A fisheries research station needs a crewed research submersible. Its scientists want to watch fish, trawl nets and the seabed with their own eyes for a full working day. A pilot and two observers sit at surface pressure. They need views ahead, downward and to both sides. The craft must hover beside a net and move ahead, sideways and vertically. It observes only and collects nothing.

The station is buying one craft and expects no more than one a year. It has to be dived, maintained and repaired by a small crew with ordinary workshop tools. It works in sea water down to 4 °C and is stored outdoors ashore. If all power fails, the people inside must be able to bring it up by hand. If it is held down, they must be able to wait for rescue.

The station's crane has a three-leg bridle ending in bow shackles, and its charger is made for 120 V DC systems. Both stay as they are.

| Need | Target or limit |
|---|---|
| Working depth | 600 m |
| People and instruments | 3 people, 400 kg in all |
| Dive | 8 h at a mean draw of 2,800 W |
| Life support after the dive | 72 h for three |
| Speed ahead | 2 knots |
| Length × beam × height, hatch shut | 5.4 × 3.4 × 3.6 m |
| Mass ready to dive | 7.5 t at most |
| Hatch | 400 mm clear or more; sill 700 mm or more above still water |
| Deck walkway | bears 1,000 N anywhere |
| Main supply | 120 V DC |
| Lifting points | shackle pin 32 mm, jaw 46 mm; each tried at 55 kN |
| Cost, complete | €1.5 million at most |
| Volume | 1 a year |

## Design

**What the depth and the day demand**

- Sea pressure at 600 m: 1,025 × 9.81 × 600 = 6.03 MPa.
- Energy for a dive: 2.8 kW × 8 h = 22.4 kWh.
- The craft must weigh what it displaces, so every heavy choice costs buoyancy.

**1. A sphere for three people**

The cabin is a steel sphere, 2,000 mm outside with a 25 mm wall. Its membrane stress is 6.03 × 1,000 / (2 × 25) = 121 MPa. A cylinder of the same radius and wall would carry 241 MPa and need about 50 mm for the same stress, which the mass limit can't spare. The sphere displaces 4.19 m³, or 4.3 t. The beam limit leaves 700 mm on each side of it for ballast tanks.

Two deep-drawn halves would have less weld, but one hull can't pay for 2 m dies. I weld sixteen pressed gores in S355. The lower eight are turned 6°, so no seams cross at the equator.

**2. Windows where the work is**

Seven windows ring the sphere 32° below its equator, and two more look out of the upper bow quarters. The pilot kneels at the bow window. Six small windows in the tower serve for surface running. For storage outdoors all have covers except the three low bow windows, which still need them.

A main window is a 90° acrylic cone, 200 mm across outside and 55 mm thick, half its inner width. The sea pushes it into its seat. The seats are stainless 316, welded in rough and finished afterwards, because welding would distort a finished cone.

**3. A tower that keeps waves out**

The hatch rim stands 2,925 mm above the skids' undersides and its opening is 460 mm. The lid closes from outside, so at depth the sea holds it shut with about 6.03 × π × 260² = 1.28 MN. Three ramped dogs only compress its O-ring at the surface.

The lid weighs an estimated 51 kg, about 170 N m at its hinge. A torsion spring gives 136 N m when shut, and a sprung catch holds the lid open.

**4. Lead-acid batteries, low and outside**

Cost decides this. Lithium would save weight, but cells and housings for 600 m would take too much of the budget. Ten traction blocks of 12 V, 300 Ah give 36 kWh at 120 V. At 80 % discharge and 85 % capacity in cold water, 24.5 kWh remains, or 8.7 h.

A dry tube for a row of upright blocks, each 290 mm wide and 390 mm high, would need a bore of at least 486 mm and a wall for full sea pressure. Oil-filled aluminium boxes feel almost no pressure difference. Their 810 kg of blocks sits low and steadies the craft.

**5. Six fixed thrusters with one pod design**

A single propeller and rudder can't hover. Two stern thrusters drive and turn the craft, three lift it, and one pushes sideways. All six share one pod, which saves design work and spares.

| Motion | Needed | Given |
|---|---|---|
| Stern propeller | 18 N m at 750 rpm = 1.41 kW, for 1.5 to 1.8 knots | 1.5 kW direct-drive motor |
| Lift and cross propellers | 18 N m at 880 rpm = 1.66 kW | 18 N m, but 1.5 kW: about 10 % short at full speed, so their drives must be capped near 850 rpm |
| Propeller shaft | 36 N m peak | 41 MPa on the 16.5 mm left beside the keyway |
| Hatch | about 170 N m | 136 N m from the spring, the rest by hand |

There is no gearbox. A double-row bearing takes thrust both ways. A dry pod's shaft seal would face 60 bar. Oil held at 0.3 bar above the sea leaves only that difference on the seal. The stern ducts clear their propellers by about 6 mm and are centred with shims.

**6. Ballast for the surface, for trim and for emergencies**

- Two side tanks, open below, are blown with air for freeboard.
- A 138 L steel tank trims the craft through a 70 bar pump.
- 1.09 m³ of syntactic foam lifts 1,090 × 0.625 = 681 kg.
- A steel weight of about 251 kg hangs beneath the sphere. Dropped, it gives about 218 kg of lift.

A magnet release would need power or could let go by accident. I use a shaft through the bottom of the sphere. A quarter turn of a 210 mm lever aligns a toggle with the weight's slot. I estimate 150 N at the handle. A separate air bank with a hand valve is the second way up, but at 600 m it gives only about 38 L, or 39 kg of lift. The heaviest craft it can raise must be worked out.

**7. Air for 80 hours**

Two outside bottles and four cabin spares hold 2 × 15 × 200 + 4 × 160 = 6,640 L of oxygen. That is 6,640 / (3 × 80) = 28 L/h each. The reserve absorbent hangs as curtains and needs no fan. The 672 Wh cabin battery couldn't run a 10 W fan for 72 h.

**8. Cables and hoses**

Power runs from the batteries through an isolator to a pressure canister with the six drives, then along the frame. Only 24 V and signals enter the sphere. Lines that may hold less than sea pressure are metal tube; the others are hose.

**How each family is made**

- **Gores:** laser cut, pressed and bevelled; every hull seam is welded through and radiographed.
- **Frame:** sawn 50 mm square S355 tube, welded and galvanised, with drain holes so that closed tubes flood.
- **Brackets, planks and panels:** laser-cut plate, bent where needed, with no tooling.
- **Toe rails:** milled from aluminium bar, 40 × 25 mm.
- **Seats, pods and canister:** turned; O-ring bores get 20° lead-ins.
- **Propellers and ducts:** investment-cast bronze and sand-cast aluminium.
- **Casings and tank shells:** vacuum-formed ASA with draft; tank tops and bottoms share one tool.
- **Bought:** motors, bearings, seals, batteries, bottles, valves, pump, foam and instruments.

**Order of assembly and service**

1. Weld and galvanise the frame; fit pump, trim tank, bottles, batteries and canister.
2. Weld the sphere and its carriers, then finish the seats.
3. Fit the stern foam, windows, penetrators and weight release; pass the cabin outfit in through the top.
4. Bolt the hull to the frame on rubber pads, then bolt on the tower.
5. Fit the thrusters, remaining foam, deck, casings, toe rails and side tanks.
6. Weigh, trim afloat, prove the release and dive in stages.

The battery boxes slide out toward the bow once canister, straps and fore chocks are off. The drives come out on the canister's lid. Ordinary tools fit the screws, but each box holds 405 kg of blocks, so a trolley or hoist for a small crew must still be chosen.

**Against the brief**

| Target | Verdict |
|---|---|
| 600 m | To be tested; 121 MPa in the plain sphere wall. Collapse with the measured out-of-roundness, and stress at the seats, must be worked out first |
| 3 people, 400 kg | To be tested when trimmed afloat |
| 8 h at 2,800 W | To be tested; 8.7 h calculated, about 8.0 h if the blocks are rated over 20 h. Below 22.4 / 24.5 = 91 % of their capacity, worn blocks miss it: larger ones or early replacement must be settled |
| 72 h reserve | To be tested; 28 L/h of oxygen each, and absorbent rated for 72 h |
| Ascent without power | To be tested; the dropped weight gives about 218 kg of lift |
| 2 knots | Missed: I expect 1.5 to 1.8, and the speed measured afloat must settle the size of the stern motors. Power grows with the cube of speed, so before release the stern pair needs motors and drives of 1.41 × (2 / 1.8)³ = 1.9 kW to 1.41 × (2 / 1.5)³ = 3.3 kW each, which may cost the shared pod design. All six at full power could then take (2 × 3.3 + 4 × 1.5) / 0.12 = 105 A before losses, so the main circuit, laid out for 100 A, must be uprated too |
| Size | Met: 4.83 × 3.04 × 3.22 m, over guards, fenders and aerial, within 5.4 × 3.4 × 3.6 m |
| 7.5 t | To be weighed; estimate 6.1 + 0.4 = 6.5 t |
| Hatch opening | Met: 460 mm against 400 mm |
| Sill height | To be tested; about 825 mm expected, 700 mm needed |
| Walkway, 1,000 N | Met on the planks: 1,000 × 230 / (217 × 8² / 6) = 99 MPa at their free ends; the softest plate metal here yields at 160 MPa |
| 120 V DC | Met: 10 × 12 V in series |
| Lifting points | Fit met: 36 mm eyes for the 32 mm pin, 41 mm thick for the 46 mm jaw; pull to be tested |
| €1.5 million | Not costed, and quotes must be added up before release; lead-acid blocks, pressed gores, one pod design and untooled plate serve it |

Some weaknesses stay open. The stern may float 2 to 3° low with water in the trim tank, and 4 to 6° with nobody aboard; if the trial afloat confirms it, the trim tank must be pumped out at the surface, and an empty cabin ballasted forward. More foam aft would tip the dived craft bow-down. The deck's rounded shoulders aren't for standing on, and from bare planks a wet boot would slide onto them. So a solid toe rail, 25 mm high, runs along each outer edge of the planks and drops to 12 mm only under the marker buoy's tray. Its crowned top, sloping ends and sunk screws give a net nothing to catch on. The model still has the 1.5 kW stern motors, their present drives and the 100 A main circuit. Steel, stainless and bronze share sea water, so paint and zinc anodes need regular care.

design.py (build123d, millimetres) builds the pieces and their assembly, and ends with product, the parts list, where each made piece names the folder of its shop programs. Its other words: bodies: what moves as one, the first standing still; joins: how the copies of a body hold; joints: a tree, each at 0 in the pose drawn; stops: copies that meet at the end of a range; followers: pushed along until they touch; springs: their two ends; cables: drawn only; order: each copy with the way it comes from, and how far; show: about six seconds of the product at work; carries: the load of its use; yearly: how many are made in a year; spec: the ratings, loads, sizes and flows of such a product; drives: what moves each axis; balances: it walks, flies, swims or balances. Part 1 of 6:

FILE: design.py
"""A crewed research submersible for 600 m. Bow +x, port +y, skids on z = 0."""

from collections import defaultdict, namedtuple
from functools import cache
from math import acos, asin, atan, atan2, copysign, cos, degrees, hypot, pi, radians, sin, sqrt, tan

from build123d import *


# Bore: a drilled hole; tap is the depth of its thread, sink a countersink's diameter, ream a reamed finish, sleeve the size of its crush sleeve, pitch a fine pitch.
Bore = namedtuple("Bore", "at along d depth tap sink ream sleeve pitch", defaults=(0, 0, False, 0, 0))
# Stock: a sawn length along x; start and end are the bevels of its two cuts.
Stock = namedtuple("Stock", "section length start end", defaults=(0, 0))
# Turned: outer and inner lines as (r, z) with z rising; grooves are (z0, z1, r), threads (d, z0, z1).
Turned = namedtuple("Turned", "outer inner grooves inner_grooves threads edge", defaults=((), (), (), (), 0.5))

PITCH = {3: 0.5, 4: 0.7, 5: 0.8, 6: 1.0, 8: 1.25, 10: 1.5, 12: 1.75, 16: 2.0, 20: 2.5}
PORT_PITCH = 1.5  # connectors, valves and plugs screw into M20 x 1.5 and M12 x 1.5 (DIN 3852), and seal on a bare flat face
CLEAR = {3: 3.4, 4: 4.5, 5: 5.5, 6: 6.6, 8: 9, 10: 11, 12: 13.5, 16: 17.5}
UP, DOWN, FORE, AFT, PORT, STBD = (0, 0, 1), (0, 0, -1), (1, 0, 0), (-1, 0, 0), (0, 1, 0), (0, -1, 0)
SIDES = (-1, 1)
BASE = (Align.CENTER, Align.CENTER, Align.MIN)
WELD_GAP, TRIM_GAP = 0.2, 0.09  # at a welded seam; at an edge that is trimmed by hand
GRIND, END_FLOAT, DOWEL_GRIP = 0.3, 0.4, 0.04  # stock on a sealing face; play along a shaft; a dowel's interference
LEAD_ANGLE = 20  # of the mouth of a bore that a piston O-ring enters

# ---- Pressure sphere: sixteen pressed gores, a coaming above and a pole seat below
HULL_R, HULL_Z = 1000, 1550
HULL_WALL = 25
GORES = 8
STAGGER = 6  # the lower gores are turned by this angle, so that no two seams cross at the equator
# Every seam of the sphere and the tower is welded right through, gouged from behind, radiographed and dressed flush; the weld metal in its groove is left out
# The seats are of low-carbon 316 (316L), welded with 309L at under 150 C between passes. No weldment goes into a furnace: S355 of 25 needs no stress relief, and it would sensitise the seats
WELD_ROOT, SEAM_BEVEL, RING_BEVEL = 3, 30, 45  # a double V between gores, a single bevel at each ring
DOUBLER_R, DOUBLER_T = 75, 10  # stainless pads, seal-welded over tested plate, keep each carrier and the sea in it off the sphere
LOW_PORT_ANGLE, HIGH_PORT_ANGLE = -32, 47
SEAT_R, SEAT_FACE, SEAT_LENGTH = 140, 1025, 70
PORT_BOLT_R, PORT_BOLTS, PORT_RING_T = 125, 8, 10
PANE_R, PANE_RIM, PANE_T = 100, 10, 55  # a 90 degree cone, half as thick as its inner face is wide
COVER_T = 22
PLATE_T, PLATE_PLUG_R, PLATE_GROOVE = 40, 55, (112.5, 7, 4)  # the groove takes an O-ring 218 x 5
PLATE_BORE = 85  # the seat under a penetrator plate leaves room for a spanner on the inboard fittings
POLE_Z, POLE_TOP = 525, 625
LUG_T, LUG_EYE, LUG_R, LUG_ANGLES = 25, (600, 885), 62, (40, 62)
LUG_HOLE, LUG_BOSS_R, LUG_BOSS_T = 36, 45, 8  # for a bow shackle of 9.5 t to EN 13889: pin 32, jaw 46
AFT_EYE, AFT_LUG_R, AFT_LUG_ANGLES = (445, 975), 55, (60, 71)  # the third leg of the bridle, behind the centre of mass
FOOT_OFFSET, FOOT_T, FOOT_BOLT, SOLE, PAD_T = 120, 12, 170, (130, 400, 20), 6

# ---- Tower and hatch
COAMING_R, COAMING_BORE, COAMING_Z, TOWER_Z = 300, 245, 2470, 2560
FLANGE_GRIND = 0.5
FLANGE_T, TOWER_BOLT_R, TOWER_BOLTS = 25 - FLANGE_GRIND, 285, 18
TRUNK_R, TRUNK_WALL, TRUNK_TOP = 265, 16, 2890
TRUNK_H = TRUNK_TOP - TOWER_Z - FLANGE_T
RIM_R, HATCH_R, RIM_T = 285, 230, 35
RIM_TOP = TRUNK_TOP + RIM_T
SEAL_R, FLANGE_GROOVE, HATCH_GROOVE = 260.5, (11, 6.4), (6.6, 4.2)  # for O-rings 510 x 8 and, of 50 Shore A, 515 x 5
EYE_Z, EYES, EYE_R, EYE_FACE, EYE_LENGTH = 2744, 6, 75, 287, 48
EYE_ROOT = 250  # the seats go right through the trunk, which is bevelled to them from both sides of a root this far from its axis
EYE_BOLT_R, EYE_BOLTS, EYE_RING_T, EYE_COVER_T = 64, 4, 6, 11
EYE_PANE_R, EYE_PANE_RIM, EYE_PANE_T = 48, 8, 32
LID_BORE, LID_T, DOME_R, DOME_T = 235, 25 - GRIND, 330, 12
VENT_BOSS_R, VENT_BOSS_H = 20, 30
GRAB_BAR, GRAB_D = (-70, 245), 16  # a chord under the dome, from its centre, to pull the lid shut by
LID_TOP = RIM_TOP + LID_T
DOME_Z = LID_TOP - 2 - sqrt(DOME_R**2 - LID_BORE**2)
HINGE_X, HINGE_Z, HATCH_SWING = 340, 2990, 100
ARM_Y, ARM_T, CHEEK_Y, PIN_D, BUSH_D = 92, 12, 106, 20, 26
SPRING_WIRE, SPRING_R, SPRING_TURNS, SPRING_PITCH, SPRING_LEGS, SPRING_FREE = 13, 54, 11.5, 14.5, (52, 110), 112  # 136 N m and 690 MPa when shut
BAR_D = 20
BAR_OFF = SPRING_R + (SPRING_WIRE + BAR_D) / 2
STOP_BAR, LID_BAR = (-38, -BAR_OFF), (-95, BAR_OFF)
LID_HANDLE = (-270, 98)  # from the hinge: a bar between the arms, to lift the lid from the deck
CATCH_R, CATCH_ANGLE, QUADRANT_R = 52, -110, 68  # about the hinge: the sprung pin that locks the lid open, and the quadrant of the arm that it rides on
CATCH_PIN, CATCH_BITE, CATCH_SPARE, CATCH_LENGTH = 12, 10, 2, 36  # how deep it drops into the arm, and how much further it can be pulled
DOG_R, DOG_ANGLES, DOG_BOSS_R, DOG_BOSS_TOP, DOG_FLANGE = 178, (60, 180, 300), 24, 134, (40, 24)
DOG_T, DOG_HALF, DOG_NOSE, DOG_TAIL, DOG_PIN, DOG_FLATS = 15, 16, 68, 95, 10, 16
STRIKE_T, STRIKE_W, STRIKE_ANGLE, SHIM_T = 4, 18, 10, 1  # the shim is picked from 0.5 to 1.5 on fitting, to set each dog
DOG_RAMP, DOG_KEY, WASHER_T = (2.5, 7), (30, 142, 156), 2  # the ramp's drop and slope; the flats for the deck key

# ---- Drop weight and its release
WEIGHT, WEIGHT_T, WEIGHT_PLATES, WEIGHT_Z = (440, 340), 25, 9, 275
WEIGHT_TOP = WEIGHT_Z + WEIGHT_PLATES * WEIGHT_T
GUIDE_X, GUIDE_COLLAR, TIE_AT = 100, 6, (160, 120)  # the collars leave 244 for the stack, which is 239 of the thickest plate of EN 10029 class A, painted
TOGGLE, TOGGLE_T, TOGGLE_PLAY, RELEASE_FLATS = (96, 44), 20, (10, 8), 18
SLIDE, SLIDE_BOLT = (170, 170, 6), 65  # the toggle turns on this acetal plate under the stack
TOGGLE_TOP = WEIGHT_Z - SLIDE[2]
TOGGLE_Z = TOGGLE_TOP - TOGGLE_T
LEVER_T, LEVER_HALF, LEVER_REACH, LEVER_PIN, LEVER_ANGLE = 10, 20, 210, 12, -45
LOCK_R, LOCK_D, LOCK_LENGTH = 34, 10, 32  # the pin that locks the lever to the pole seat

# ---- Lower frame
TUBE = 50
HALF = TUBE / 2
BOX = {"type": "box", "w": TUBE, "h": TUBE, "wall": 4, "r": 6}
KEEL_BOX = {"type": "box", "w": TUBE, "h": 100, "wall": 4, "r": 6}
OUTRIGGER_BOX = {"type": "box", "w": 100, "h": TUBE, "wall": 4, "r": 6}  # it stands on edge
LADDER_BOX = {"type": "box", "w": 30, "h": 30, "wall": 2, "r": 4}
CABIN_BOX = {"type": "box", "w": 40, "h": 40, "wall": 3, "r": 5}
SPINE_BAR, BEARER_BAR, CHOCK_BAR = ({"type": "rect", "w": w, "h": h} for w, h in ((TUBE, 25), (40, 20), (40, 40)))
SLEEVES = {10: (16, 2.5), 12: (20, 3), 16: (25, 3.5)}  # the tube that is welded in, and dressed flush, where a bolt passes a box section
DRAIN_D, DRAIN_END = 12, 14  # closed tubes flood, drain and are rinsed through a hole at each end, so that the sea can't crush them nor the zinc bath burst them
FRAME_Y = 725
FRAME_TOP, SHELF_Z, SHELF_Y = 720, 100, 675
RAIL_Z = FRAME_TOP - HALF
SKID_AFT, RAIL_AFT, SHELF_AFT, MAST_X, MAST_FOOT = -1340, -1500, -1520, -1615, 150
FRAME_FORE = 1150
POST_X = (-260, 385, FRAME_FORE - HALF)
SLANT = (-750, -600)
RAKE, KNEE = ((SKID_AFT, 30), (MAST_X + HALF, 180)), ((RAIL_AFT, RAIL_Z - 3), (MAST_X + HALF, 650))
SIDE_PLATE, SIDE_PLATE_T, SIDE_BOLTS = (410, 423, FRAME_FORE - TUBE, 735), 6, ((490, 600), (720, 600))
SIDE_LAMP_X, VALVE_X = -310, (-560, -415, -135, 35, 190)
RESERVE_X, ANODE_X = -1010, (550, 950)
SHELF_X = (*VALVE_X, RESERVE_X, *ANODE_X)
STAY_D, STAY_FOOT = 26.9, -1410

# ---- What the frame carries
BANK_X, RACK_Y, RACK_T, RACK_RIM, BANK_BASE_T = -1320, 300, 16, 16, 16
BANK_SHIM = (TUBE, 100, 2)  # picked from 1 to 5 on fitting
BANK_TOP = FRAME_TOP - TUBE - BANK_SHIM[2] - BANK_BASE_T
RACK_PLAY, BAND_T = 1.035, 8  # a rack's hole passes the largest and most oval cylinder of ISO 9809-1; the lined band holds it clear
BOTTLE_END, BOTTLE_NECK = -620, 560
BOTTLES = [("Air bottle", -1395, 300, 122), ("Air bottle", -1575, 685, 122), ("Oxygen bottle", -1360, 540, 70),
           ("Oxygen bottle", -1065, 560, 70), ("Reserve bottle", -1212, 560, 55), ("Reserve bottle", -1570, 440, 55)]
TRIM_R, TRIM_WALL, TRIM_Z = 190, 10, 1004
TRIM_HALF = 560  # half the length of its shell, across the craft
HAND_HOLE_R, HAND_HOLE_BORE, HAND_HOLE_Z = 100, 65, (142, 182)  # the ring in the port head, from the head's centre
HAND_COVER_T, HAND_BOLT_R, HAND_GROOVE, HAND_PORT = 20, 86, (73, 5.4, 3.1), 32  # the groove takes an O-ring 142 x 4
DRAIN_BOSS = (20, 26)  # flush with the inside of the tank's bottom
CRADLE_R, CRADLE_RIM, CRADLE_T, CRADLE_Y, SPOKES, CRADLE_FOOT = 266, 20, 10, 430, 20, (70, 130, 16)
PUMP_X, PUMP_Y = (-1150, -880), (370, 530)
MANIFOLD, MANIFOLD_PORTS = (340, 120, 90), (-120, -40, 40, 120)  # to the tank, from the pump, to the pump, to the sea
BATTERY, BATTERY_X, BATTERY_Y = (1540, 374, 440), 20, 408  # over the flange
BATTERY_AFT, BATTERY_FORE = (BATTERY_X + s * BATTERY[0] / 2 for s in SIDES)
TUB, TUB_T, TUB_LAND, TUB_FRAME_T = (1472, 308), 6, 6, 12  # welded aluminium: its walls give 1 mm at the 0.1 bar at which the box vents
ISOLATOR, ISOLATOR_BOLT, ISOLATOR_GLANDS = (110, 220, 170), 70, (-84, -28, 28, 84)
BLOCK, BLOCKS, BLOCK_POST = (290, 290, 390), 5, (100, 100, 14)  # they fill the flat of the tub's floor
BLOCK_X = [(k - (BLOCKS - 1) / 2) * (BLOCK[0] + 1) for k in range(BLOCKS)]
GASKET_T, GASKET_SET, BOX_LID_T = 3, 2.5, 12  # the gasket is of 40 Shore A
CHOCK_X, CHOCK_LENGTH = TUB[0] / 2 + TUB_LAND + 21, 160
BATTERY_H = BATTERY[2] + GASKET_SET + BOX_LID_T
STRAP_X, STRAP, STRAP_R, STRAP_FOOT, STRAP_BOLT = (-470, 500), (50, 4), 4, 48, BATTERY[1] / 2 + 32
WELL_FORE = STRAP_X[1]  # the frame is open between the batteries from strap to strap, for the weight to fall through at any trim
COMPENSATOR_LENGTH = 390  # behind the side plate
CAN_X, CAN_Z, CAN_R, CAN_BORE, CAN_HALF, CAN_LID_T = 950, 290, 130, 115, 350, 30
CAN_SPIGOT, CAN_BOLT_R, CAN_PLUG_R, SADDLE_Y, SADDLE_BOLT = 20, 122.5, 84, 250, 80
CHASSIS, CHASSIS_T, CHASSIS_R, CHASSIS_FOOT, CHASSIS_NECK, CHASSIS_WAY = (190, 640), 5, 7, 42, (60, 50), (40, 18)
CHASSIS_END_R, DEPTH_SENSOR = CAN_BORE - 2.5, (0, 40, 0)
WEDGE, WEDGE_FOOT, WEDGE_SCREWS = (70, 600), (82, 11), (90, 250, 420, 580)  # from the lid; where its foot begins, and how thick it is
WEDGE_KEY, WEDGE_NOTCH = (104, 2.5), (97, 20)  # where the screw that spreads it lies; where the notch for its key begins, and how wide that is
BOARD, BOARD_T, BOARD_HOLES, STANDOFF = (110, 70), 1.6, (50, 30), 8
BOARD_PLUGS = {"supply": (-42, 14), "stop loop": (42, 14), "coil": (-42, -14), "leak probe": (42, -14), "alarm": (42, 0)}

# ---- Carriers on the sphere
BEAM_X, BEAM_HALF, BEAM_CAP = 1615, 1235, (90, 80, 6)
KEEL_Z = HULL_Z + HALF + KEEL_BOX["h"] / 2
KEEL_TOP = KEEL_Z + KEEL_BOX["h"] / 2
SPINE_Z, CASING_POST_X, BRACE_Y = 2370, (1090, 1420), 600
POST_ROD_Z, SPINE_ROD_X, ROD_D = (1760, 1960), (760, 1010), 25
CASING_RODS = [(x, z) for x in CASING_POST_X for z in POST_ROD_Z] + [(x, SPINE_Z) for x in SPINE_ROD_X]
MAST_CAP = (TUBE, 160, 16)
MAST_BOLT = 55
GUARD_D, GUARD_WALL, GUARD_BEND = 38, 3, 150
BOW_LAMP = (450, 1890)

SKIN, DRAFT = 6, 3
CASING_HALF = 330
CASING_TOP, CASING_BOTTOM, CASING_START, CASING_CUT, SHOULDER, CASING_CORNER, SEAM = 2510, 1680, 330, 956, 90, 140, 0.5
FORE_CASING, AFT_CASING = (1525, 1745), (1550, 1717)  # how far each reaches, at its top and its bottom
TAIL_HALF = 200
TAIL_AFT, TAIL_TOP, TAIL_SEAM, TAIL_JOINT, TAIL_BOTTOM = -2510, 2480, 2215, -2084, 1490
TAIL_FRONT, TAIL_CORNER, TAIL_SHOULDER, TAIL_HEEL, PANEL_T = (-1575, -1614, -1752), 90, 70, (1600, -2300), 4
TAIL_POST_X, TAIL_ROD_Z, TAIL_SPINE = (-1900, -2320), (1740, 2100), (-2400, -1660)
CLEAT_X, PHONE_X, STAFF_X = -1885, -2145, -1710
DECK_SCREWS = {"Cleat": (CLEAT_X, 110, 10), "Telephone transducer": (PHONE_X, 70, 6), "Beacon staff": (STAFF_X, 30, 6)}  # place, half spacing, size
BUOY_X, BUOY_Z, BUOY_R, BUOY_H, BUOY_POST_D, BUOY_TRAY_T = -900, 2520, 210, 130, 40, 10
BUOY_BODY, BUOY_PLUG, BUOY_LINK = 80, (-55, 50), (36, 44)  # the release under the tray: its length, the height and reach of its plug, and the link that burns
BUOY_RECESS, BUOY_FLOOD_R = (64, 40), 26  # the room round the link floods through the tray, and vents through the buoy
PLACARD = (300, 80, 3)
CABLE_WAY, DECK_WAY_X, DECK_WAY_D, DECK_LANE_Z, DECK_LANE_Y = 44, -430, 240, 2428, -42
DECK_BEAM_X, DECK_SCREW_Y = (580, 970, 1395), (30, 222)
DECK_X, DECK_Y, DECK_T = (350, 1412), (3, 240), 8  # the planks that the deck's skin lies on
TOE_RAIL, TOE_CROWN, TOE_TIP, TOE_SEAT = (40, 25), (14, 20), 5, 6  # width and height; half width and radius of the crown; height of the tips, and of the seats of the screws
TOE_DIP = (120, 12)  # half the length and the height of the run that passes under the buoy's tray
DECK_BEAM_T, DECK_BEAM_TIP, DECK_BEAM_STEM, DECK_CABLE = 16, 34, (24, 10), (65, 2445, 40)  # place, height and size of its cable holes
CASING_PLATE, TAIL_CLIP, TAIL_CLIP_X, TAIL_CLIP_Z = (28, 3), (70, 36, 3), (TAIL_JOINT, -1655), TAIL_SEAM - 12
SEAM_STRIP, SEAM_SCREW = (100, 480, 6), 25
LOOSE_FIT = {6: 10, 8: 13}  # holes in plastic skins leave room for welded posts that stray, and for the skin to grow
FOAM_HOLE = ROD_D + 12
STERN_FOAM_HALF, STERN_FOAM_Z, STERN_FOAM_AFT, STERN_FOAM_HEEL, FOAM_ROD_X = 545, 1285, 5 + HALF - BEAM_X, 155, (-1160, -1380)

# ---- Side tanks
TANK_HALF, TANK_H, TANK_SKIRT, TANK_NOSE, TANK_SWEEP = 1490, 340, 30, 110, 1250
TANK_W, TANK_Y = 240, 1260  # half width and place across
TANK_STRAIGHT = TANK_HALF - TANK_NOSE - sqrt((TANK_SWEEP - TANK_NOSE) ** 2 - (TANK_SWEEP - TANK_W) ** 2)
TANK_TURN = degrees(acos((TANK_SWEEP - TANK_W) / (TANK_SWEEP - TANK_NOSE)))
TANK_DRAFT = 1.2
TANK_LEAN = TANK_SKIRT * tan(radians(TANK_DRAFT))
TANK_FLAT = 5  # the crown is flattened by this much, for the vent's gasket to lie on
HOOP, HOOP_INSET, BED_INSET = (20, 60), 9.8, SKIN + TANK_LEAN + 0.02  # 3 of sealant lie between hoop and shells
OUTRIGGER_X, HOOP_BOLT, BULKHEAD_SCREW_Z = 600, (70, 15), 50
TANK_PAD, PAD_BOLT_Z, PAD_CLEAR = (80, 280, 20), (-120, -70, 70, 120), 6
BULKHEAD_T, BULKHEAD_H, BULKHEAD_W = 20, 140, TANK_W - HOOP_INSET - HOOP[0] - WELD_GAP
SPACER_D, SPACER_LENGTH, GROMMET_HOLE = 20, TANK_W + PAD_CLEAR - BULKHEAD_W, 28  # the pad bears on the bulkhead, metal to metal through the skin
FENDER, FENDER_SEAT = (22, 56), 14
FLOOD_D, FLOOD_X, VENT_D = 80, (250, 760), 60
VENT_GASKET, VENT_GASKET_SET, VENT_FLANGE, VENT_BOLT = 2, 1.6, (116, 76, 6), (46, 24)  # the valve drops in from outside, and comes out with four screws
VENT_STRIP = (20, 70, 8)  # tapped, and bonded under the crown

# ---- Thrusters: z runs from the motor toward the propeller, x toward the mounting plate
POD_R, POD_BORE, POD_LENGTH, POD_SPIGOT, POD_BOLT_R = 65, 55, 230, 18, 60
STATOR_R, ROTOR_R, ROTOR_BORE, AIR_GAP, STACK = 54, 34, 30, 0.75, (-175, -60)
STATOR_SEAT_R = STATOR_R - 0.045  # the stator is shrunk in
TAIL_FLANGE, TAIL_CONE, NOSE_FLANGE, NOSE_END, NOSE_PLUG = 30, 62, -250, -262, 38
THRUST_BEARING, REAR_BEARING = (25, 52, -10.6, 10), (20, 47, -226, -212)  # ISO 15: bore, outside, from, to
HUB_R, HUB_Z, HUB_H, HUB_BORE, HUB_KEYWAY, SHAFT_END = 30, 66, 60, 20, 12.8, 152
KEY, KEY_SEAT, KEY_Z = (6, 40), 3.5, (-118, 96)  # DIN 6885 A 6 x 6 x 40
STRUT_Z, STRUT_ANGLES, STRUT_R = 15, (60, 180, 300), 8
SEAL_RING, SEAL_HEAD, SEAL_SEAT = (25, 35, 2), (39, 23), (40, 7.5, 34)  # a face seal of 25 to EN 12756: its support ring; outside and fitted length of its head; outside, length and back bore of its seat
SEAT_RING, SEAL_GRIP = (26, 36, 6), 0.3  # the ring in the seat's cup: bore, outside, length; how far the seal's rubber is drawn into what it grips
SEAL_Z = THRUST_BEARING[3] + 1.25 + SEAL_RING[2]
SEAL_FACE = SEAL_Z + SEAL_HEAD[1]
SEAL_BACK = SEAL_FACE + SEAL_SEAT[1]
DUCT_SHIM_T = 3  # picked from 1 to 5 on fitting, to centre the cast duct on its propeller
DUCT_R, DUCT_THROAT, DUCT_END, DUCT_EXIT = 220, 194, 190, (199, 207)
RING_R, RING_T, RING_Z = 160, 6, (-5, 125)
STERN_SCREW, SMALL_SCREW, BLADES = (190, 230), (155, 250), 4  # radius and pitch
COLLAR_Z, COLLAR_T, COLLAR_R, COLLAR_BASE, COLLAR_BOLT = (-50, -190), 20, 80, 85, 42
POD_PLATE, POD_PLATE_T = (-295, -25, 60), 12
POD_BACK = COLLAR_BASE + POD_PLATE_T
STERN_POD = (MAST_X - HALF + POD_PLATE[0], 900, 1470)
CROSS_POD = (-1860, sum(COLLAR_Z) / 2, 1250)
BOW_POD, LIFT_POD = (1930, 0, 1500), (-1030, FRAME_Y, 1500)

# ---- Cabin
FLOOR_Z, BEARER_X, BEARER_HALF, PLANK, PLANK_Y = 775, 260, 430, (740, 280, 8), 300
STAND_PLATE, STAND_BOLT = (220, 316, 8), (70, 142)
WALL_ANGLE, WALL_POST, WALL_STANDS = -6, 70, {"Console": 0, "Fire extinguisher": 45, "Absorbent case": 90, "Breathing sets": 270}  # azimuths
LADDER_Y, LADDER_GAP, LADDER_PIN, RUNG_PITCH, RUNGS = 115, 30, (25, 80), 280, 5  # the rails slide on the pins as the sphere shrinks
COVER_HALF, FINGER_HOLE = 158, (190, 36)
CONSOLE, HAND_BOX, CONSOLE_T, CONSOLE_FOOT = (420, 250, 120), (180, 250, 80), 2, 30
CABIN_UNITS = {"large": (-190, 118), "small": (0, 105)}  # place along a plank, half the spacing of its screws
OXYGEN_RACK, SPARE_D, SPARE_AT, SPARE_HOLE = (170, 176, 150), 70, 40, 74  # four spare bottles of 160 litres of gas: if one lets go, the cabin's 3.6 m3 come to 24.3 % of oxygen


# ---- Geometry that the sizes give
def aim(at, z, x=None):
    """A place at a point, with its z axis along a direction."""
    return Location(Plane(at, z_dir=z) if x is None else Plane(at, x_dir=x, z_dir=z))


def polar(r, angle, z=None):
    xy = (r * cos(radians(angle)), r * sin(radians(angle)))
    return xy if z is None else (*xy, z)


def circle_of(r, count, z, first=0):
    return [polar(r, first + 360 * k / count, z) for k in range(count)]


def leg(r, other):
    """The second leg of a right triangle."""
    return sqrt(r * r - other * other)


def radial(azimuth, elevation):
    return Vector(*polar(cos(radians(elevation)), azimuth), sin(radians(elevation)))


def tapped(at, along, d, thread):
    """A blind tapped hole, drilled three pitches past its thread."""
    return Bore(at, along, d, thread + 3 * PITCH[d], thread)


def tapped_through(at, along, d, wall):
    return Bore(at, along, d, wall + 4 * PITCH[d], wall + 2.5 * PITCH[d])


def port(at, along, d, wall):
    """A through hole with a fine thread, for a connector, a valve or a plug."""
    return Bore(at, along, d, wall + 4 * PORT_PITCH, wall + 2.5 * PORT_PITCH, pitch=PORT_PITCH)


def pitch_of(hole):
    return hole.pitch or PITCH.get(hole.d, 2)


def passage(at, along, d, wall, sunk=False):
    """A clearance hole for a screw of that size."""
    return Bore(at, along, CLEAR[d], wall + 1, 0, round(2.24 * d + 0.1, 1) if sunk else 0)


def across(x, d, along=DOWN):
    """The hole for a crush sleeve through a box tube."""
    return Bore(tuple(Vector(x, 0, 0) - Vector(along) * HALF), along, SLEEVES[d][0] + 0.25, TUBE + 1, sleeve=d)


def tommy(r, z, d):
    """A cross hole for the bar that holds a round piece while it is screwed in."""
    return Bore((r, 0, z), AFT, d, 2 * r + 1)


def rod_hole(x):
    return Bore((x, -HALF, 0), PORT, ROD_D + 2 * WELD_GAP, TUBE + 1)


def sloping(a, b, upright_cuts):
    """A box tube between two points (x, z), with both cuts upright or both level."""
    angle = degrees(atan((b[1] - a[1]) / (b[0] - a[0])))
    bevel = angle if upright_cuts else angle - 90
    return Stock(BOX, hypot(b[0] - a[0], b[1] - a[1]), bevel, bevel)


def off_hull(offset):
    """For a tube that passes the sphere's centre at an offset: where its walls meet their doubler, and the bevel there."""
    r = HULL_R + DOUBLER_T
    return leg(r - 0.18, offset), -degrees(asin(offset / r))


def on_hull(section, offset, reach):
    start, bevel = off_hull(offset)
    return Stock(section, reach - start, bevel)


def round_bar(d, length, start=0):
    return Stock({"type": "round", "d": d}, length, start)


def pipe(d, wall, length, bevel=0):
    return Stock({"type": "tube", "d": d, "wall": wall}, length, bevel, bevel)


def guard_path(end):
    """The corners of the guard rail at the bow (1) or the stern (-1), from starboard to port."""
    half = [(1520, TANK_Y, HULL_Z), (1890, TANK_Y, HULL_Z), (2220, 380, HULL_Z)] if end > 0 else [(-1520, TANK_Y, HULL_Z), (-2220, TANK_Y, 1750), (-2570, 260, 1750)]
    return [Vector(x, -y, z) for x, y, z in half] + [Vector(x, y, z) for x, y, z in reversed(half)]


STAY_TAB = (90, 44, 6)
STAY_TOP = Vector(STERN_POD[0] + 22, STERN_POD[1], STERN_POD[2] - DUCT_R - STAY_TAB[2])
STAY_RUN = STAY_TOP - Vector(STAY_FOOT, FRAME_Y, FRAME_TOP)
FLOOR_POST_OFF = hypot(BEARER_X, PLANK_Y)
FLOOR_POST_Z = HULL_Z - leg(HULL_R - HULL_WALL - 0.4, FLOOR_POST_OFF)
TAIL_SPINE_Z = TAIL_TOP - SKIN - SPINE_BAR["h"] / 2
PAD_Y = TANK_Y - TANK_W - PAD_CLEAR
CROSS_LENGTH = 2 * FRAME_Y - TUBE
MAST_TOP = HULL_Z - HALF - PAD_T - MAST_CAP[2]
GRAB_OFF = hypot(*GRAB_BAR)
GRAB_BEVEL = degrees(asin(GRAB_OFF / (DOME_R - DOME_T)))
CASING_ROD, TAIL_ROD = 2 * (CASING_HALF + SEAM - SKIN), 2 * (TAIL_HALF - PANEL_T)

STOCK = {
    "Skid": Stock(BOX, FRAME_FORE - SKID_AFT),
    "Top rail": Stock(BOX, FRAME_FORE - RAIL_AFT),
    "Shelf rail": Stock(BOX, FRAME_FORE - SHELF_AFT),
    "Frame post": Stock(BOX, FRAME_TOP - 2 * TUBE),
    "Slant post": sloping((SLANT[0], TUBE), (SLANT[1], FRAME_TOP - TUBE), False),
    "Rake": sloping(RAKE[1], RAKE[0], True),
    "Knee": sloping(KNEE[1], KNEE[0], True),
    "Mast": Stock(BOX, MAST_TOP - MAST_FOOT),
    **{name: Stock(BOX, CROSS_LENGTH) for name in ("Cross tube", "Bow cross tube", "Foot cross tube", "Cradle cross tube", "Pump cross tube", "Strap cross tube", "Chock cross tube", "Saddle cross tube")},
    **{f"Crush sleeve M{d}": pipe(*tube, TUBE) for d, tube in SLEEVES.items()},
    "Battery runner": Stock(BOX, STRAP_X[1] - STRAP_X[0] - TUBE),
    "Battery chock": Stock(CHOCK_BAR, CHOCK_LENGTH),
    "Stay": pipe(STAY_D, 2.6, STAY_RUN.length, -degrees(acos(STAY_RUN.Z / STAY_RUN.length))),
    "Bow beam": Stock(BOX, 2 * BEAM_HALF),
    "Stern beam": Stock(BOX, 2 * BEAM_HALF),
    "Fore keel": on_hull(KEEL_BOX, KEEL_Z - HULL_Z, BOW_POD[0] - POD_BACK),
    "Aft keel": on_hull(KEEL_BOX, KEEL_Z - HULL_Z, HALF - TAIL_POST_X[1]),
    "Spine": on_hull(BOX, SPINE_Z - HULL_Z, CASING_POST_X[1] + HALF),
    "Bow brace": on_hull(BOX, BRACE_Y, BEAM_X - HALF),
    "Outrigger": on_hull(OUTRIGGER_BOX, OUTRIGGER_X, PAD_Y - TANK_PAD[2]),
    "Casing post": Stock(BOX, SPINE_Z - HALF - KEEL_TOP),
    "Tail post": Stock(BOX, TAIL_SPINE_Z - SPINE_BAR["h"] / 2 - KEEL_TOP),
    "Tail spine": Stock(SPINE_BAR, TAIL_SPINE[1] - TAIL_SPINE[0]),
    "Lift arm": Stock(BOX, LIFT_POD[0] - POD_BACK - MAST_X - HALF),
    "Hanger": Stock(BOX, HULL_Z + HALF - CROSS_POD[2] - POD_BACK),
    "Lamp post": Stock(BOX, BOW_LAMP[1] - HULL_Z - HALF),
    "Casing rod": round_bar(ROD_D, CASING_ROD),
    "Tail rod": round_bar(ROD_D, TAIL_ROD),
    "Buoy post": round_bar(BUOY_POST_D, BUOY_Z - BUOY_BODY - SPINE_Z - HALF),
    "Stop bar": round_bar(BAR_D, 2 * CHEEK_Y),
    "Spring bar": round_bar(BAR_D, 2 * ARM_Y),
    "Lid handle": round_bar(BAR_D, 2 * ARM_Y),
    "Floor post": round_bar(40, FLOOR_Z - BEARER_BAR["h"] - FLOOR_POST_Z, degrees(asin(FLOOR_POST_OFF / (HULL_R - HULL_WALL)))),
    "Floor bearer": Stock(BEARER_BAR, 2 * BEARER_HALF),
    "Console post": Stock(CABIN_BOX, WALL_POST),
    "Ladder rail": Stock(LADDER_BOX, COAMING_Z - LADDER_GAP - FLOOR_Z),
    "Ladder rung": round_bar(BAR_D, 2 * LADDER_Y - LADDER_BOX["w"]),
    "Ladder pin": round_bar(*LADDER_PIN),
    "Grab bar": Stock({"type": "round", "d": GRAB_D}, 2 * leg(DOME_R - DOME_T - 0.3, GRAB_OFF), GRAB_BEVEL, -GRAB_BEVEL),
    "Foam rod": round_bar(ROD_D, HULL_Z + HALF - STERN_FOAM_Z - 0.2),
    "Tank spacer": pipe(SPACER_D, 4.5, SPACER_LENGTH),
}


def seat_bore(r, rim, thick, cord, length):
    """The bore of a window seat: a cone that runs on past the pane, and the O-ring's recess at its lip."""
    end = thick + 7
    return [(r + rim - end, -length), (r + rim - end, -end), (r + 0.2, 0.2 - rim), (r + 0.2, -1.12 * cord), (r + 0.85 * cord, -1.12 * cord), (r + 0.85 * cord, 0)]


def pane(r, rim, thick):
    return Turned([(r + rim - thick, -thick), (r, -rim), (r, -0.4)])


def cover(r, thick):
    return Turned([(r, 0), (r, thick / 2), (r - thick / 2, thick, thick / 2)], edge=1)


def strut(length):
    return Turned([(5, -14), (5, 0), (STRUT_R, 0), (STRUT_R, length)], grooves=[(-3, 0, 3.9)], threads=[(10, -14, -3)])


def can_lid():
    r = CAN_BORE - 0.05
    return Turned([(r, -CAN_SPIGOT), (r, 0), (CAN_R, 0), (CAN_R, CAN_LID_T)], grooves=[(-13, -8, CAN_BORE - 3.2)], edge=1)


def mouth(r, z, length):
    """The lead-in for an O-ring at the end z of a bore, with z rising; a negative length runs downward."""
    return [(r + abs(length) * tan(radians(LEAD_ANGLE)), z), (r, z + length)][::1 if length > 0 else -1]


SPIGOT_R, POD_GROOVE_R = POD_BORE - 0.05, POD_BORE - 2.4
LEVER_Z, DOG_BOSS_FOOT = POLE_TOP + WASHER_T, WASHER_T + END_FLOAT
TURNED = {
    "Port seat": Turned([(SEAT_R, -SEAT_LENGTH), (SEAT_R, 0)], seat_bore(PANE_R, PANE_RIM, PANE_T, 5, SEAT_LENGTH)),
    "Penetrator seat": Turned([(SEAT_R, -SEAT_LENGTH), (SEAT_R, 0)], [(PLATE_BORE, -SEAT_LENGTH), (PLATE_BORE, 0)]),
    "Port window": pane(PANE_R, PANE_RIM, PANE_T),
    "Port cover": cover(SEAT_R + 3, COVER_T),
    "Tower seat": Turned([(EYE_R, -EYE_LENGTH), (EYE_R, 0)], seat_bore(EYE_PANE_R, EYE_PANE_RIM, EYE_PANE_T, 4, EYE_LENGTH)),
    "Tower window": pane(EYE_PANE_R, EYE_PANE_RIM, EYE_PANE_T),
    "Tower cover": cover(EYE_R + 2, EYE_COVER_T),
    "Penetrator plate": Turned([(SEAT_R, 0), (SEAT_R, PLATE_T)], edge=2),
    "Pole seat": Turned([(SEAT_R, POLE_Z), (SEAT_R, POLE_Z + SEAT_LENGTH), (50, POLE_Z + SEAT_LENGTH), (50, POLE_TOP)], [(15, POLE_Z), (15, POLE_TOP)], edge=1),
    "Dog boss": Turned([(DOG_FLANGE[0], DOG_BOSS_FOOT), DOG_FLANGE, (DOG_BOSS_R, DOG_FLANGE[1]), (DOG_BOSS_R, DOG_BOSS_TOP)], [(12, DOG_BOSS_FOOT), (12, DOG_BOSS_TOP)], edge=1),
    "Dog shaft": Turned([(8, -DOG_T - 26), (8, 0.5 - DOG_T), (10, 0.5 - DOG_T), (10, 0), (11.96, 0), (11.96, DOG_BOSS_TOP + WASHER_T), (19, DOG_BOSS_TOP + WASHER_T), (19, DOG_KEY[2])],
                        grooves=[(-DOG_T - 3.5, 0.5 - DOG_T, 6.5), (95, 98.4, 10), (112, 115.4, 10)], threads=[(16, -DOG_T - 26, -DOG_T - 3.5)]),
    "Vent boss": Turned([(VENT_BOSS_R, 0), (VENT_BOSS_R, VENT_BOSS_H)], edge=1),
    "Hinge pin": Turned([(8, -CHEEK_Y - ARM_T - 26), (8, -CHEEK_Y - ARM_T), (9.96, -CHEEK_Y - ARM_T), (9.96, CHEEK_Y + ARM_T), (15, CHEEK_Y + ARM_T), (15, CHEEK_Y + ARM_T + 8)],
                        grooves=[(-CHEEK_Y - ARM_T - 6, -CHEEK_Y - ARM_T - 2, 6.5)], threads=[(16, -CHEEK_Y - ARM_T - 26, -CHEEK_Y - ARM_T - 6)]),
    "Hinge bush": Turned([(BUSH_D / 2 + 0.025, -ARM_T), (BUSH_D / 2 + 0.025, 0), (18, 0), (18, 1.6)], [(PIN_D / 2 + 0.03, -ARM_T), (PIN_D / 2 + 0.03, 1.6)], edge=0.3),
    "Spring sleeve": Turned([(43, END_FLOAT - ARM_Y), (43, ARM_Y - END_FLOAT)], [(10.25, END_FLOAT - ARM_Y), (10.25, ARM_Y - END_FLOAT)]),
    "Release shaft": Turned([(8, TOGGLE_Z - 26), (8, TOGGLE_Z + 0.5), (12, TOGGLE_Z + 0.5), (12, TOGGLE_TOP), (14.96, TOGGLE_TOP), (14.96, 513), (21, 513), (21, POLE_Z - WASHER_T - END_FLOAT),
                             (14.96, POLE_Z - WASHER_T - END_FLOAT), (14.96, LEVER_Z), (12, LEVER_Z), (12, LEVER_Z + LEVER_T - 0.5), (8, LEVER_Z + LEVER_T - 0.5), (8, LEVER_Z + LEVER_T + 26)],
                            grooves=[(TOGGLE_Z - 3.5, TOGGLE_Z + 0.5, 6.5), (545, 549, 12.6), (570, 574, 12.6), (LEVER_Z + LEVER_T - 0.5, LEVER_Z + LEVER_T + 3.5, 6.5)],
                            threads=[(16, TOGGLE_Z - 26, TOGGLE_Z - 3.5), (16, LEVER_Z + LEVER_T + 3.5, LEVER_Z + LEVER_T + 26)]),
    "Weight guide": Turned([(10, -90), (10, -GUIDE_COLLAR), (17, -GUIDE_COLLAR), (17, 0), (8, 0), (8, 24)], grooves=[(0, 4, 6.5)], threads=[(16, 4, 24)], edge=1),
    "Trim boss": Turned([(19.8, -16), (19.8, 0), (30, 0), (30, 14)], edge=1),
    "Drain boss": Turned([(DRAIN_BOSS[0], 0), DRAIN_BOSS], edge=1),
    "Hand hole ring": Turned([(HAND_HOLE_R, z) for z in HAND_HOLE_Z], [(HAND_HOLE_BORE, z) for z in HAND_HOLE_Z], edge=1),
    "Hand hole cover": Turned([(HAND_HOLE_R, 0), (HAND_HOLE_R, HAND_COVER_T)], edge=1),
    "Canister tube": Turned([(CAN_R, -CAN_HALF), (CAN_R, CAN_HALF)], [*mouth(CAN_BORE, -CAN_HALF, 4), (CAN_BORE, 25 - CAN_HALF), (CAN_BORE - 2, 27 - CAN_HALF),
                             (CAN_BORE - 2, CAN_HALF - 27), (CAN_BORE, CAN_HALF - 25), *mouth(CAN_BORE, CAN_HALF, -4)], edge=1),
    "Canister lid": can_lid(),
    "Canister end": can_lid(),
    "Motor housing": Turned([(POD_R, -POD_LENGTH), (POD_R, 0)], [*mouth(POD_BORE, -POD_LENGTH, 3), (POD_BORE, 20 - POD_LENGTH), (51, 20 - POD_LENGTH), (51, STACK[0]),
                             (STATOR_SEAT_R, STACK[0]), (STATOR_SEAT_R, -22), (POD_BORE, -20), *mouth(POD_BORE, 0, -3)]),
    "Tail cap": Turned([(SPIGOT_R, -POD_SPIGOT), (SPIGOT_R, 0), (POD_R, 0), (POD_R, TAIL_FLANGE), (53, TAIL_FLANGE), (HUB_R, TAIL_CONE)],
                       [(THRUST_BEARING[1] / 2, -POD_SPIGOT), (THRUST_BEARING[1] / 2, THRUST_BEARING[3]), (22, THRUST_BEARING[3]), (22, SEAL_FACE + 0.5),
                        *mouth(SEAL_SEAT[0] / 2, SEAL_FACE + 0.5, 2), (SEAL_SEAT[0] / 2, SEAL_BACK), (SEAL_SEAT[2] / 2, SEAL_BACK), (SEAL_SEAT[2] / 2, TAIL_CONE)],
                       [(-12, -8, POD_GROOVE_R)], [(THRUST_BEARING[2] - 2.15, THRUST_BEARING[2], 27.5)]),
    "Nose cap": Turned([(53, NOSE_END), (54, NOSE_FLANGE), (POD_R, NOSE_FLANGE), (POD_R, -POD_LENGTH), (SPIGOT_R, -POD_LENGTH), (SPIGOT_R, POD_SPIGOT - POD_LENGTH)],
                       [(0, -233), (19, -233), (19, REAR_BEARING[2] - 2), (REAR_BEARING[1] / 2, REAR_BEARING[2] - 2), (REAR_BEARING[1] / 2, REAR_BEARING[3])], [(8 - POD_LENGTH, 12 - POD_LENGTH, POD_GROOVE_R)]),
    "Propeller shaft": Turned([(10, REAR_BEARING[2] - 1), (10, REAR_BEARING[3]), (13, REAR_BEARING[3]), (13, STACK[0] - 1), (14.98, STACK[0] - 1), (14.98, STACK[1]), (16.5, STACK[1]), (16.5, THRUST_BEARING[2]),
                               (12.5, THRUST_BEARING[2]), (12.5, HUB_Z), (9.98, HUB_Z), (9.98, HUB_Z + HUB_H - 1), (8, HUB_Z + HUB_H - 1), (8, SHAFT_END)],
                              grooves=[(THRUST_BEARING[3], THRUST_BEARING[3] + 1.3, 11.95), (HUB_Z + HUB_H + 2, HUB_Z + HUB_H + 6, 6.5)], threads=[(16, HUB_Z + HUB_H + 6, SHAFT_END)]),
    "Duct strut": strut(DUCT_THROAT - POD_R - DUCT_SHIM_T - 0.2),
    "Ring strut": strut(RING_R - POD_R - 0.25),
}

# ---- Drilled holes of each piece
PORT_SCREWS, EYE_SCREWS = circle_of(PORT_BOLT_R, PORT_BOLTS, 0, 180 / PORT_BOLTS), circle_of(EYE_BOLT_R, EYE_BOLTS, 0, 180 / EYE_BOLTS)
TOWER_SCREWS, POD_SCREWS, CAN_SCREWS = circle_of(TOWER_BOLT_R, TOWER_BOLTS, 0, 10), circle_of(POD_BOLT_R, 4, 0, 45), circle_of(CAN_BOLT_R, 6, 0)
STRIKE_SCREWS = [polar(HATCH_R + STRIKE_W / 2, s * STRIKE_ANGLE, 0) for s in SIDES]
PLATE_PLUGS = circle_of(PLATE_PLUG_R, 4, 0)
HAND_SCREWS, HAND_PORTS = circle_of(HAND_BOLT_R, 8, 0, 22.5), [(0, s * HAND_PORT, 0) for s in SIDES]
CAN_PLUGS = [polar(CAN_PLUG_R, s * a, 0) for s in SIDES for a in (30, 60, 90, 120, 150)]
TUB_SCREWS = [(120 * k, s * (BATTERY[1] / 2 - 12), 0) for s in SIDES for k in range(-6, 7)] + [(s * (BATTERY[0] / 2 - 12), k * 55, 0) for s in SIDES for k in SIDES]
BATTERY_PLUGS, BATTERY_VENT = [(s * 570, -30, 0) for s in SIDES], (0, 0, 0)
HOOP_SCREWS = [(i * HOOP_BOLT[0], k * HOOP_BOLT[1]) for i in SIDES for k in SIDES]
VENT_SCREWS = [(i * VENT_BOLT[0], k * VENT_BOLT[1], 0) for i in SIDES for k in SIDES]
SEAM_SCREWS = [(i * SEAM_SCREW, k * (TAIL_ROD_Z[1] - TAIL_ROD_Z[0]) / 2, 0) for i in SIDES for k in SIDES]
CLIP_SCREWS = [(x + s * SEAM_SCREW, TAIL_CLIP_Z) for x in TAIL_CLIP_X for s in SIDES]
STAND_SCREWS = [(i * STAND_BOLT[0], k * STAND_BOLT[1], 0) for i in SIDES for k in SIDES]
PLANK_SCREWS = [(i * BEARER_X, k * 100, 0) for i in SIDES for k in SIDES]
SLIDE_SCREWS = [(i * SLIDE_BOLT, k * SLIDE_BOLT, 0) for i in SIDES for k in SIDES]
BOARD_SCREWS = [(i * BOARD_HOLES[0], k * BOARD_HOLES[1], 0) for i in SIDES for k in SIDES]
CHASSIS_SCREWS = [(s * 45, -CHASSIS_FOOT + 14, 0) for s in SIDES]
# On the chassis: distance from the lid, face, and half the spacing of the two screws.
CHASSIS_UNITS = [*[("Motor drive", 110 + 96 * k, 1, 72) for k in range(6)], ("Main contactor", 130, -1, 50), ("Main fuse", 235, -1, 50), ("Converter", 345, -1, 58), ("Branch fuses", 590, -1, 50),
                 ("Precharge relay", 188, -1, 50), ("Insulation monitor", 432, -1, 50), ("Load relay", 554, -1, 50)]
WEDGE_X = (WEDGE_FOOT[0] + CHASSIS[0] / 2) / 2
BOARD_AT = 500
SWITCHES = ("battery", "cabin main", "vents", "blow", "lamps", "beacon", "buoy release")
INSTRUMENTS = ("Depth gauge", "Compass display", "Sonar display", "Ballast display", "Gas monitor", "Alarm panel", "Telephone set", "Radio set")
CONSOLE_UNITS = [*[(name, 90 * (k // 2) - 115, 58 * SIDES[k % 2], 60) for k, name in enumerate(INSTRUMENTS)],
                 *[("Breaker switch", -180, 30 * k - 90, 12) for k in range(len(SWITCHES))]]  # x, y, hole
HAND_UNITS = [("Joystick", 45, -75, 32), ("Joystick", 45, 75, 32), ("Stop button", 45, 0, 22), ("Trim switch", -20, 0, 12)]
SPARE_BOTTLES = [("Cabin oxygen bottle", i * SPARE_AT, k * SPARE_AT, SPARE_HOLE) for i in SIDES for k in SIDES]
RACK_SCREWS = [(0, s * CABIN_UNITS["small"][1], 0) for s in SIDES]
LOCK_AT = polar(LOCK_R, LEVER_ANGLE)
DOG_STOP, LEVER_STOP = polar((DOG_HALF + DOG_PIN / 2) * sqrt(2), 135), polar((LEVER_HALF + LEVER_PIN / 2) * sqrt(2), LEVER_ANGLE + 135)
CATCH_AT, CATCH_HOLE = polar(CATCH_R, CATCH_ANGLE), polar(CATCH_R, CATCH_ANGLE + HATCH_SWING)

def lifted(points, z):
    return [(x, y, z) for x, y, _ in points]


def inward(r, angle, z):
    """The mouth and direction of a radial hole."""
    return polar(r, angle, z), polar(-1, angle, 0)


def drains(tube, sideways):
    """A hole close to each end: in the wall toward -z, or, if the tube lies on its side, right through from top to bottom."""
    w, h, wall = (tube.section.get(size) or tube.section["d"] for size in ("w", "h", "wall"))
    if sideways:
        return [Bore((x, -w / 2, 0), PORT, DRAIN_D, w + 1) for x in (DRAIN_END + 4, tube.length - DRAIN_END)]
    ends = (DRAIN_END - h / 2 * tan(radians(tube.start)), tube.length - DRAIN_END - h / 2 * tan(radians(tube.end)))
    return [Bore((x, 0, -h / 2), UP, DRAIN_D, wall + 4) for x in ends]


def rod_ends(length):
    return [tapped((0, 0, 0), FORE, 8, 22), tapped((length, 0, 0), AFT, 8, 22)]


def cross_holes(places_y, d):
    return [across(CROSS_LENGTH / 2 + s * y, d) for y in places_y for s in SIDES]


def shell_holes(ends, inboard):
    """For the screws into the hoop, for those into each bulkhead on the outboard side, and for the spacers on the inboard side."""
    def flank(s, x, z, d, deep=SKIN + 6):
        return [Bore((e * OUTRIGGER_X + x, s * (TANK_W + 3), z), (0, -s, 0), d, deep) for e in ends]

    holes = [h for s in SIDES for i in SIDES for h in flank(s, i * HOOP_BOLT[0], HOOP_BOLT[1], LOOSE_FIT[8])]
    return holes + flank(-inboard, 0, BULKHEAD_SCREW_Z, LOOSE_FIT[6]) + [h for z in PAD_BOLT_Z[2:] for h in flank(inboard, 0, z, GROMMET_HOLE, 34)]


def casing_holes(hand):
    return [Bore((hand * x, z - HULL_Z, CASING_HALF), DOWN, LOOSE_FIT[8], SKIN + 1) for x, z in CASING_RODS]


def on_deck(out, up):
    """How far from the seam and how high a point lies that is so far down the deck's camber, and so far above its planks."""
    a = radians(DRAFT)
    return out * cos(a) + up * sin(a), CASING_TOP - SKIN - out * sin(a) + up * cos(a)


def deck_holes(hand):
    mouths = [(hand * x, *on_deck(out, SKIN + 1)) for x in DECK_BEAM_X for out in DECK_SCREW_Y]
    return [Bore((x, z - HULL_Z, y), (0, *polar(-1, DRAFT)), LOOSE_FIT[8], SKIN + 3) for x, y, z in mouths]


def deck_beam_holes():
    mouths = [on_deck(out, -DECK_T) for out in DECK_SCREW_Y]
    return [tapped((s * (SEAM + y), z - SPINE_Z - HALF, DECK_BEAM_T / 2), polar(-1, 90 - s * DRAFT, 0), 8, 17) for s in SIDES for y, z in mouths]


def deck_notches(hand):
    """Half-round notches at the seam of an aft casing: for the buoy post, and where the cables come out."""
    return [Bore((-hand * BUOY_X, CASING_TOP - HULL_Z + 1, 0), STBD, BUOY_POST_D + 8, SKIN + 12), Bore((hand * (AFT_CASING[0] + 30), DECK_LANE_Z - HULL_Z, 0), (-hand, 0, 0), CABLE_WAY, 50)]


def collar_holes(base, spacing, d, r, rim):
    """Two tapped holes in the base, and the pinch screw across the slit."""
    ear = -(r + rim + 6)
    return [*[tapped((base, s * spacing, COLLAR_T / 2), AFT, d, 1.8 * d) for s in SIDES], passage((ear, 20, COLLAR_T / 2), STBD, 8, 18), tapped_through((ear, -2, COLLAR_T / 2), STBD, 8, 18)]


HOLES = defaultdict(list, {
    "Top rail": [*[across(s * FOOT_BOLT - RAIL_AFT, 16) for s in SIDES], across(SIDE_LAMP_X - RAIL_AFT, 10, PORT)],
    "Shelf rail": [across(x - SHELF_AFT, 10) for x in SHELF_X],
    "Foot cross tube": cross_holes([FOOT_BOLT], 16),
    "Cradle cross tube": cross_holes([SADDLE_Y, CRADLE_Y - 40, CRADLE_Y + 40], 12),
    "Cross tube": cross_holes([ISOLATOR_BOLT, BATTERY_Y - STRAP_BOLT, BATTERY_Y + STRAP_BOLT], 10),
    "Bow cross tube": [across(CROSS_LENGTH / 2, 10)],
    "Pump cross tube": [*cross_holes(PUMP_Y, 10), across(CROSS_LENGTH / 2, 10)],
    "Strap cross tube": cross_holes([BATTERY_Y - STRAP_BOLT, BATTERY_Y + STRAP_BOLT], 10),
    "Chock cross tube": cross_holes([BATTERY_Y], 12),
    "Battery chock": [tapped((CHOCK_LENGTH / 2, 0, -CHOCK_BAR["h"] / 2), UP, 12, 20)],
    "Saddle cross tube": cross_holes([SADDLE_Y], 12),
    "Stern beam": [across(BEAM_HALF + s * FRAME_Y + k * MAST_BOLT, 12) for s in SIDES for k in SIDES],
    "Spine": [rod_hole(x - off_hull(SPINE_Z - HULL_Z)[0]) for x in SPINE_ROD_X],
    "Casing post": [rod_hole(z - KEEL_TOP) for z in POST_ROD_Z],
    "Tail post": [rod_hole(z - KEEL_TOP) for z in TAIL_ROD_Z],
    "Tail spine": [tapped_through((x + s * half - TAIL_SPINE[0], 0, SPINE_BAR["h"] / 2), DOWN, d, SPINE_BAR["h"]) for x, half, d in DECK_SCREWS.values() for s in SIDES],
    "Lamp post": [across(STOCK["Lamp post"].length - 30, 10)],
    "Casing rod": rod_ends(CASING_ROD),
    "Tail rod": rod_ends(TAIL_ROD),
    "Buoy post": [tapped((STOCK["Buoy post"].length, 0, 0), AFT, 16, 24)],
    "Foam rod": [tapped((STOCK["Foam rod"].length, 0, 0), AFT, 16, 32)],
    "Seam strip": [tapped_through(p, DOWN, 6, SEAM_STRIP[2]) for p in lifted(SEAM_SCREWS, SEAM_STRIP[2])],
    "Floor bearer": [tapped_through((BEARER_HALF + s * PLANK_Y + k * 100, 0, BEARER_BAR["h"] / 2), DOWN, 6, BEARER_BAR["h"]) for s in SIDES for k in SIDES],
    "Port seat": [tapped(p, DOWN, 8, 18) for p in PORT_SCREWS],
    "Penetrator seat": [tapped(p, DOWN, 8, 18) for p in PORT_SCREWS],
    "Port ring": [*[passage(p, DOWN, 8, PORT_RING_T, True) for p in lifted(PORT_SCREWS, PORT_RING_T)], *[tapped_through(p, DOWN, 6, PORT_RING_T) for p in circle_of(PORT_BOLT_R, 2, PORT_RING_T)]],
    "Port cover": [passage(p, DOWN, 6, COVER_T) for p in circle_of(PORT_BOLT_R, 2, COVER_T)],
    "Tower seat": [tapped(p, DOWN, 6, 13) for p in EYE_SCREWS],
    "Tower ring": [*[passage(p, DOWN, 6, EYE_RING_T, True) for p in lifted(EYE_SCREWS, EYE_RING_T)], *[tapped_through(p, DOWN, 5, EYE_RING_T) for p in circle_of(EYE_BOLT_R, 2, EYE_RING_T)]],
    "Tower cover": [passage(p, DOWN, 5, EYE_COVER_T) for p in circle_of(EYE_BOLT_R, 2, EYE_COVER_T)],
    "Penetrator plate": [*[passage(p, DOWN, 8, PLATE_T) for p in lifted(PORT_SCREWS, PLATE_T)], *[port(p, DOWN, 20, PLATE_T) for p in lifted(PLATE_PLUGS, PLATE_T)]],
    "Pole seat": [*[tapped((s * GUIDE_X, 0, POLE_Z), UP, 16, 28) for s in SIDES], Bore((*LEVER_STOP, POLE_TOP), DOWN, LEVER_PIN - DOWEL_GRIP, 20, ream=True),
                  Bore((*LOCK_AT, POLE_TOP), DOWN, LOCK_D + 0.3, 26)],
    "Coaming": [tapped(p, DOWN, 10, 22) for p in lifted(TOWER_SCREWS, TOWER_Z - COAMING_Z)],
    "Tower flange": [passage(p, DOWN, 10, FLANGE_T) for p in lifted(TOWER_SCREWS, FLANGE_T)],
    "Tower trunk": [Bore(*inward(TRUNK_R + 1, 360 * k / EYES, EYE_Z - TOWER_Z - FLANGE_T), 2 * (EYE_R + WELD_GAP), 40) for k in range(EYES)],
    "Tower rim": [tapped_through(polar(HATCH_R + STRIKE_W / 2, a + s * STRIKE_ANGLE, 0), UP, 5, RIM_T) for a in DOG_ANGLES for s in SIDES],
    "Strike plate": [passage(p, DOWN, 5, STRIKE_T, True) for p in lifted(STRIKE_SCREWS, STRIKE_T)],
    "Dog boss": [Bore((*DOG_STOP, DOG_BOSS_FOOT), UP, DOG_PIN - DOWEL_GRIP, 16, ream=True)],
    "Lid dome": [*[Bore(polar(DOG_R, a, DOME_R), DOWN, 2 * (DOG_BOSS_R + WELD_GAP), 100) for a in DOG_ANGLES], Bore((0, 0, DOME_R), DOWN, 2 * (VENT_BOSS_R + WELD_GAP), 20)],
    "Vent boss": [port((0, 0, 0), UP, 20, VENT_BOSS_H)],
    "Trim boss": [port((0, 0, 14), DOWN, 20, 30)],
    "Trim shell": [Bore((0, TRIM_R + 1, 0), STBD, 2 * (DRAIN_BOSS[0] + WELD_GAP), TRIM_WALL + 4)],
    "Drain boss": [port((0, 0, DRAIN_BOSS[1]), DOWN, 12, DRAIN_BOSS[1])],
    "Hand hole ring": [tapped(p, DOWN, 8, 18) for p in lifted(HAND_SCREWS, HAND_HOLE_Z[1])],
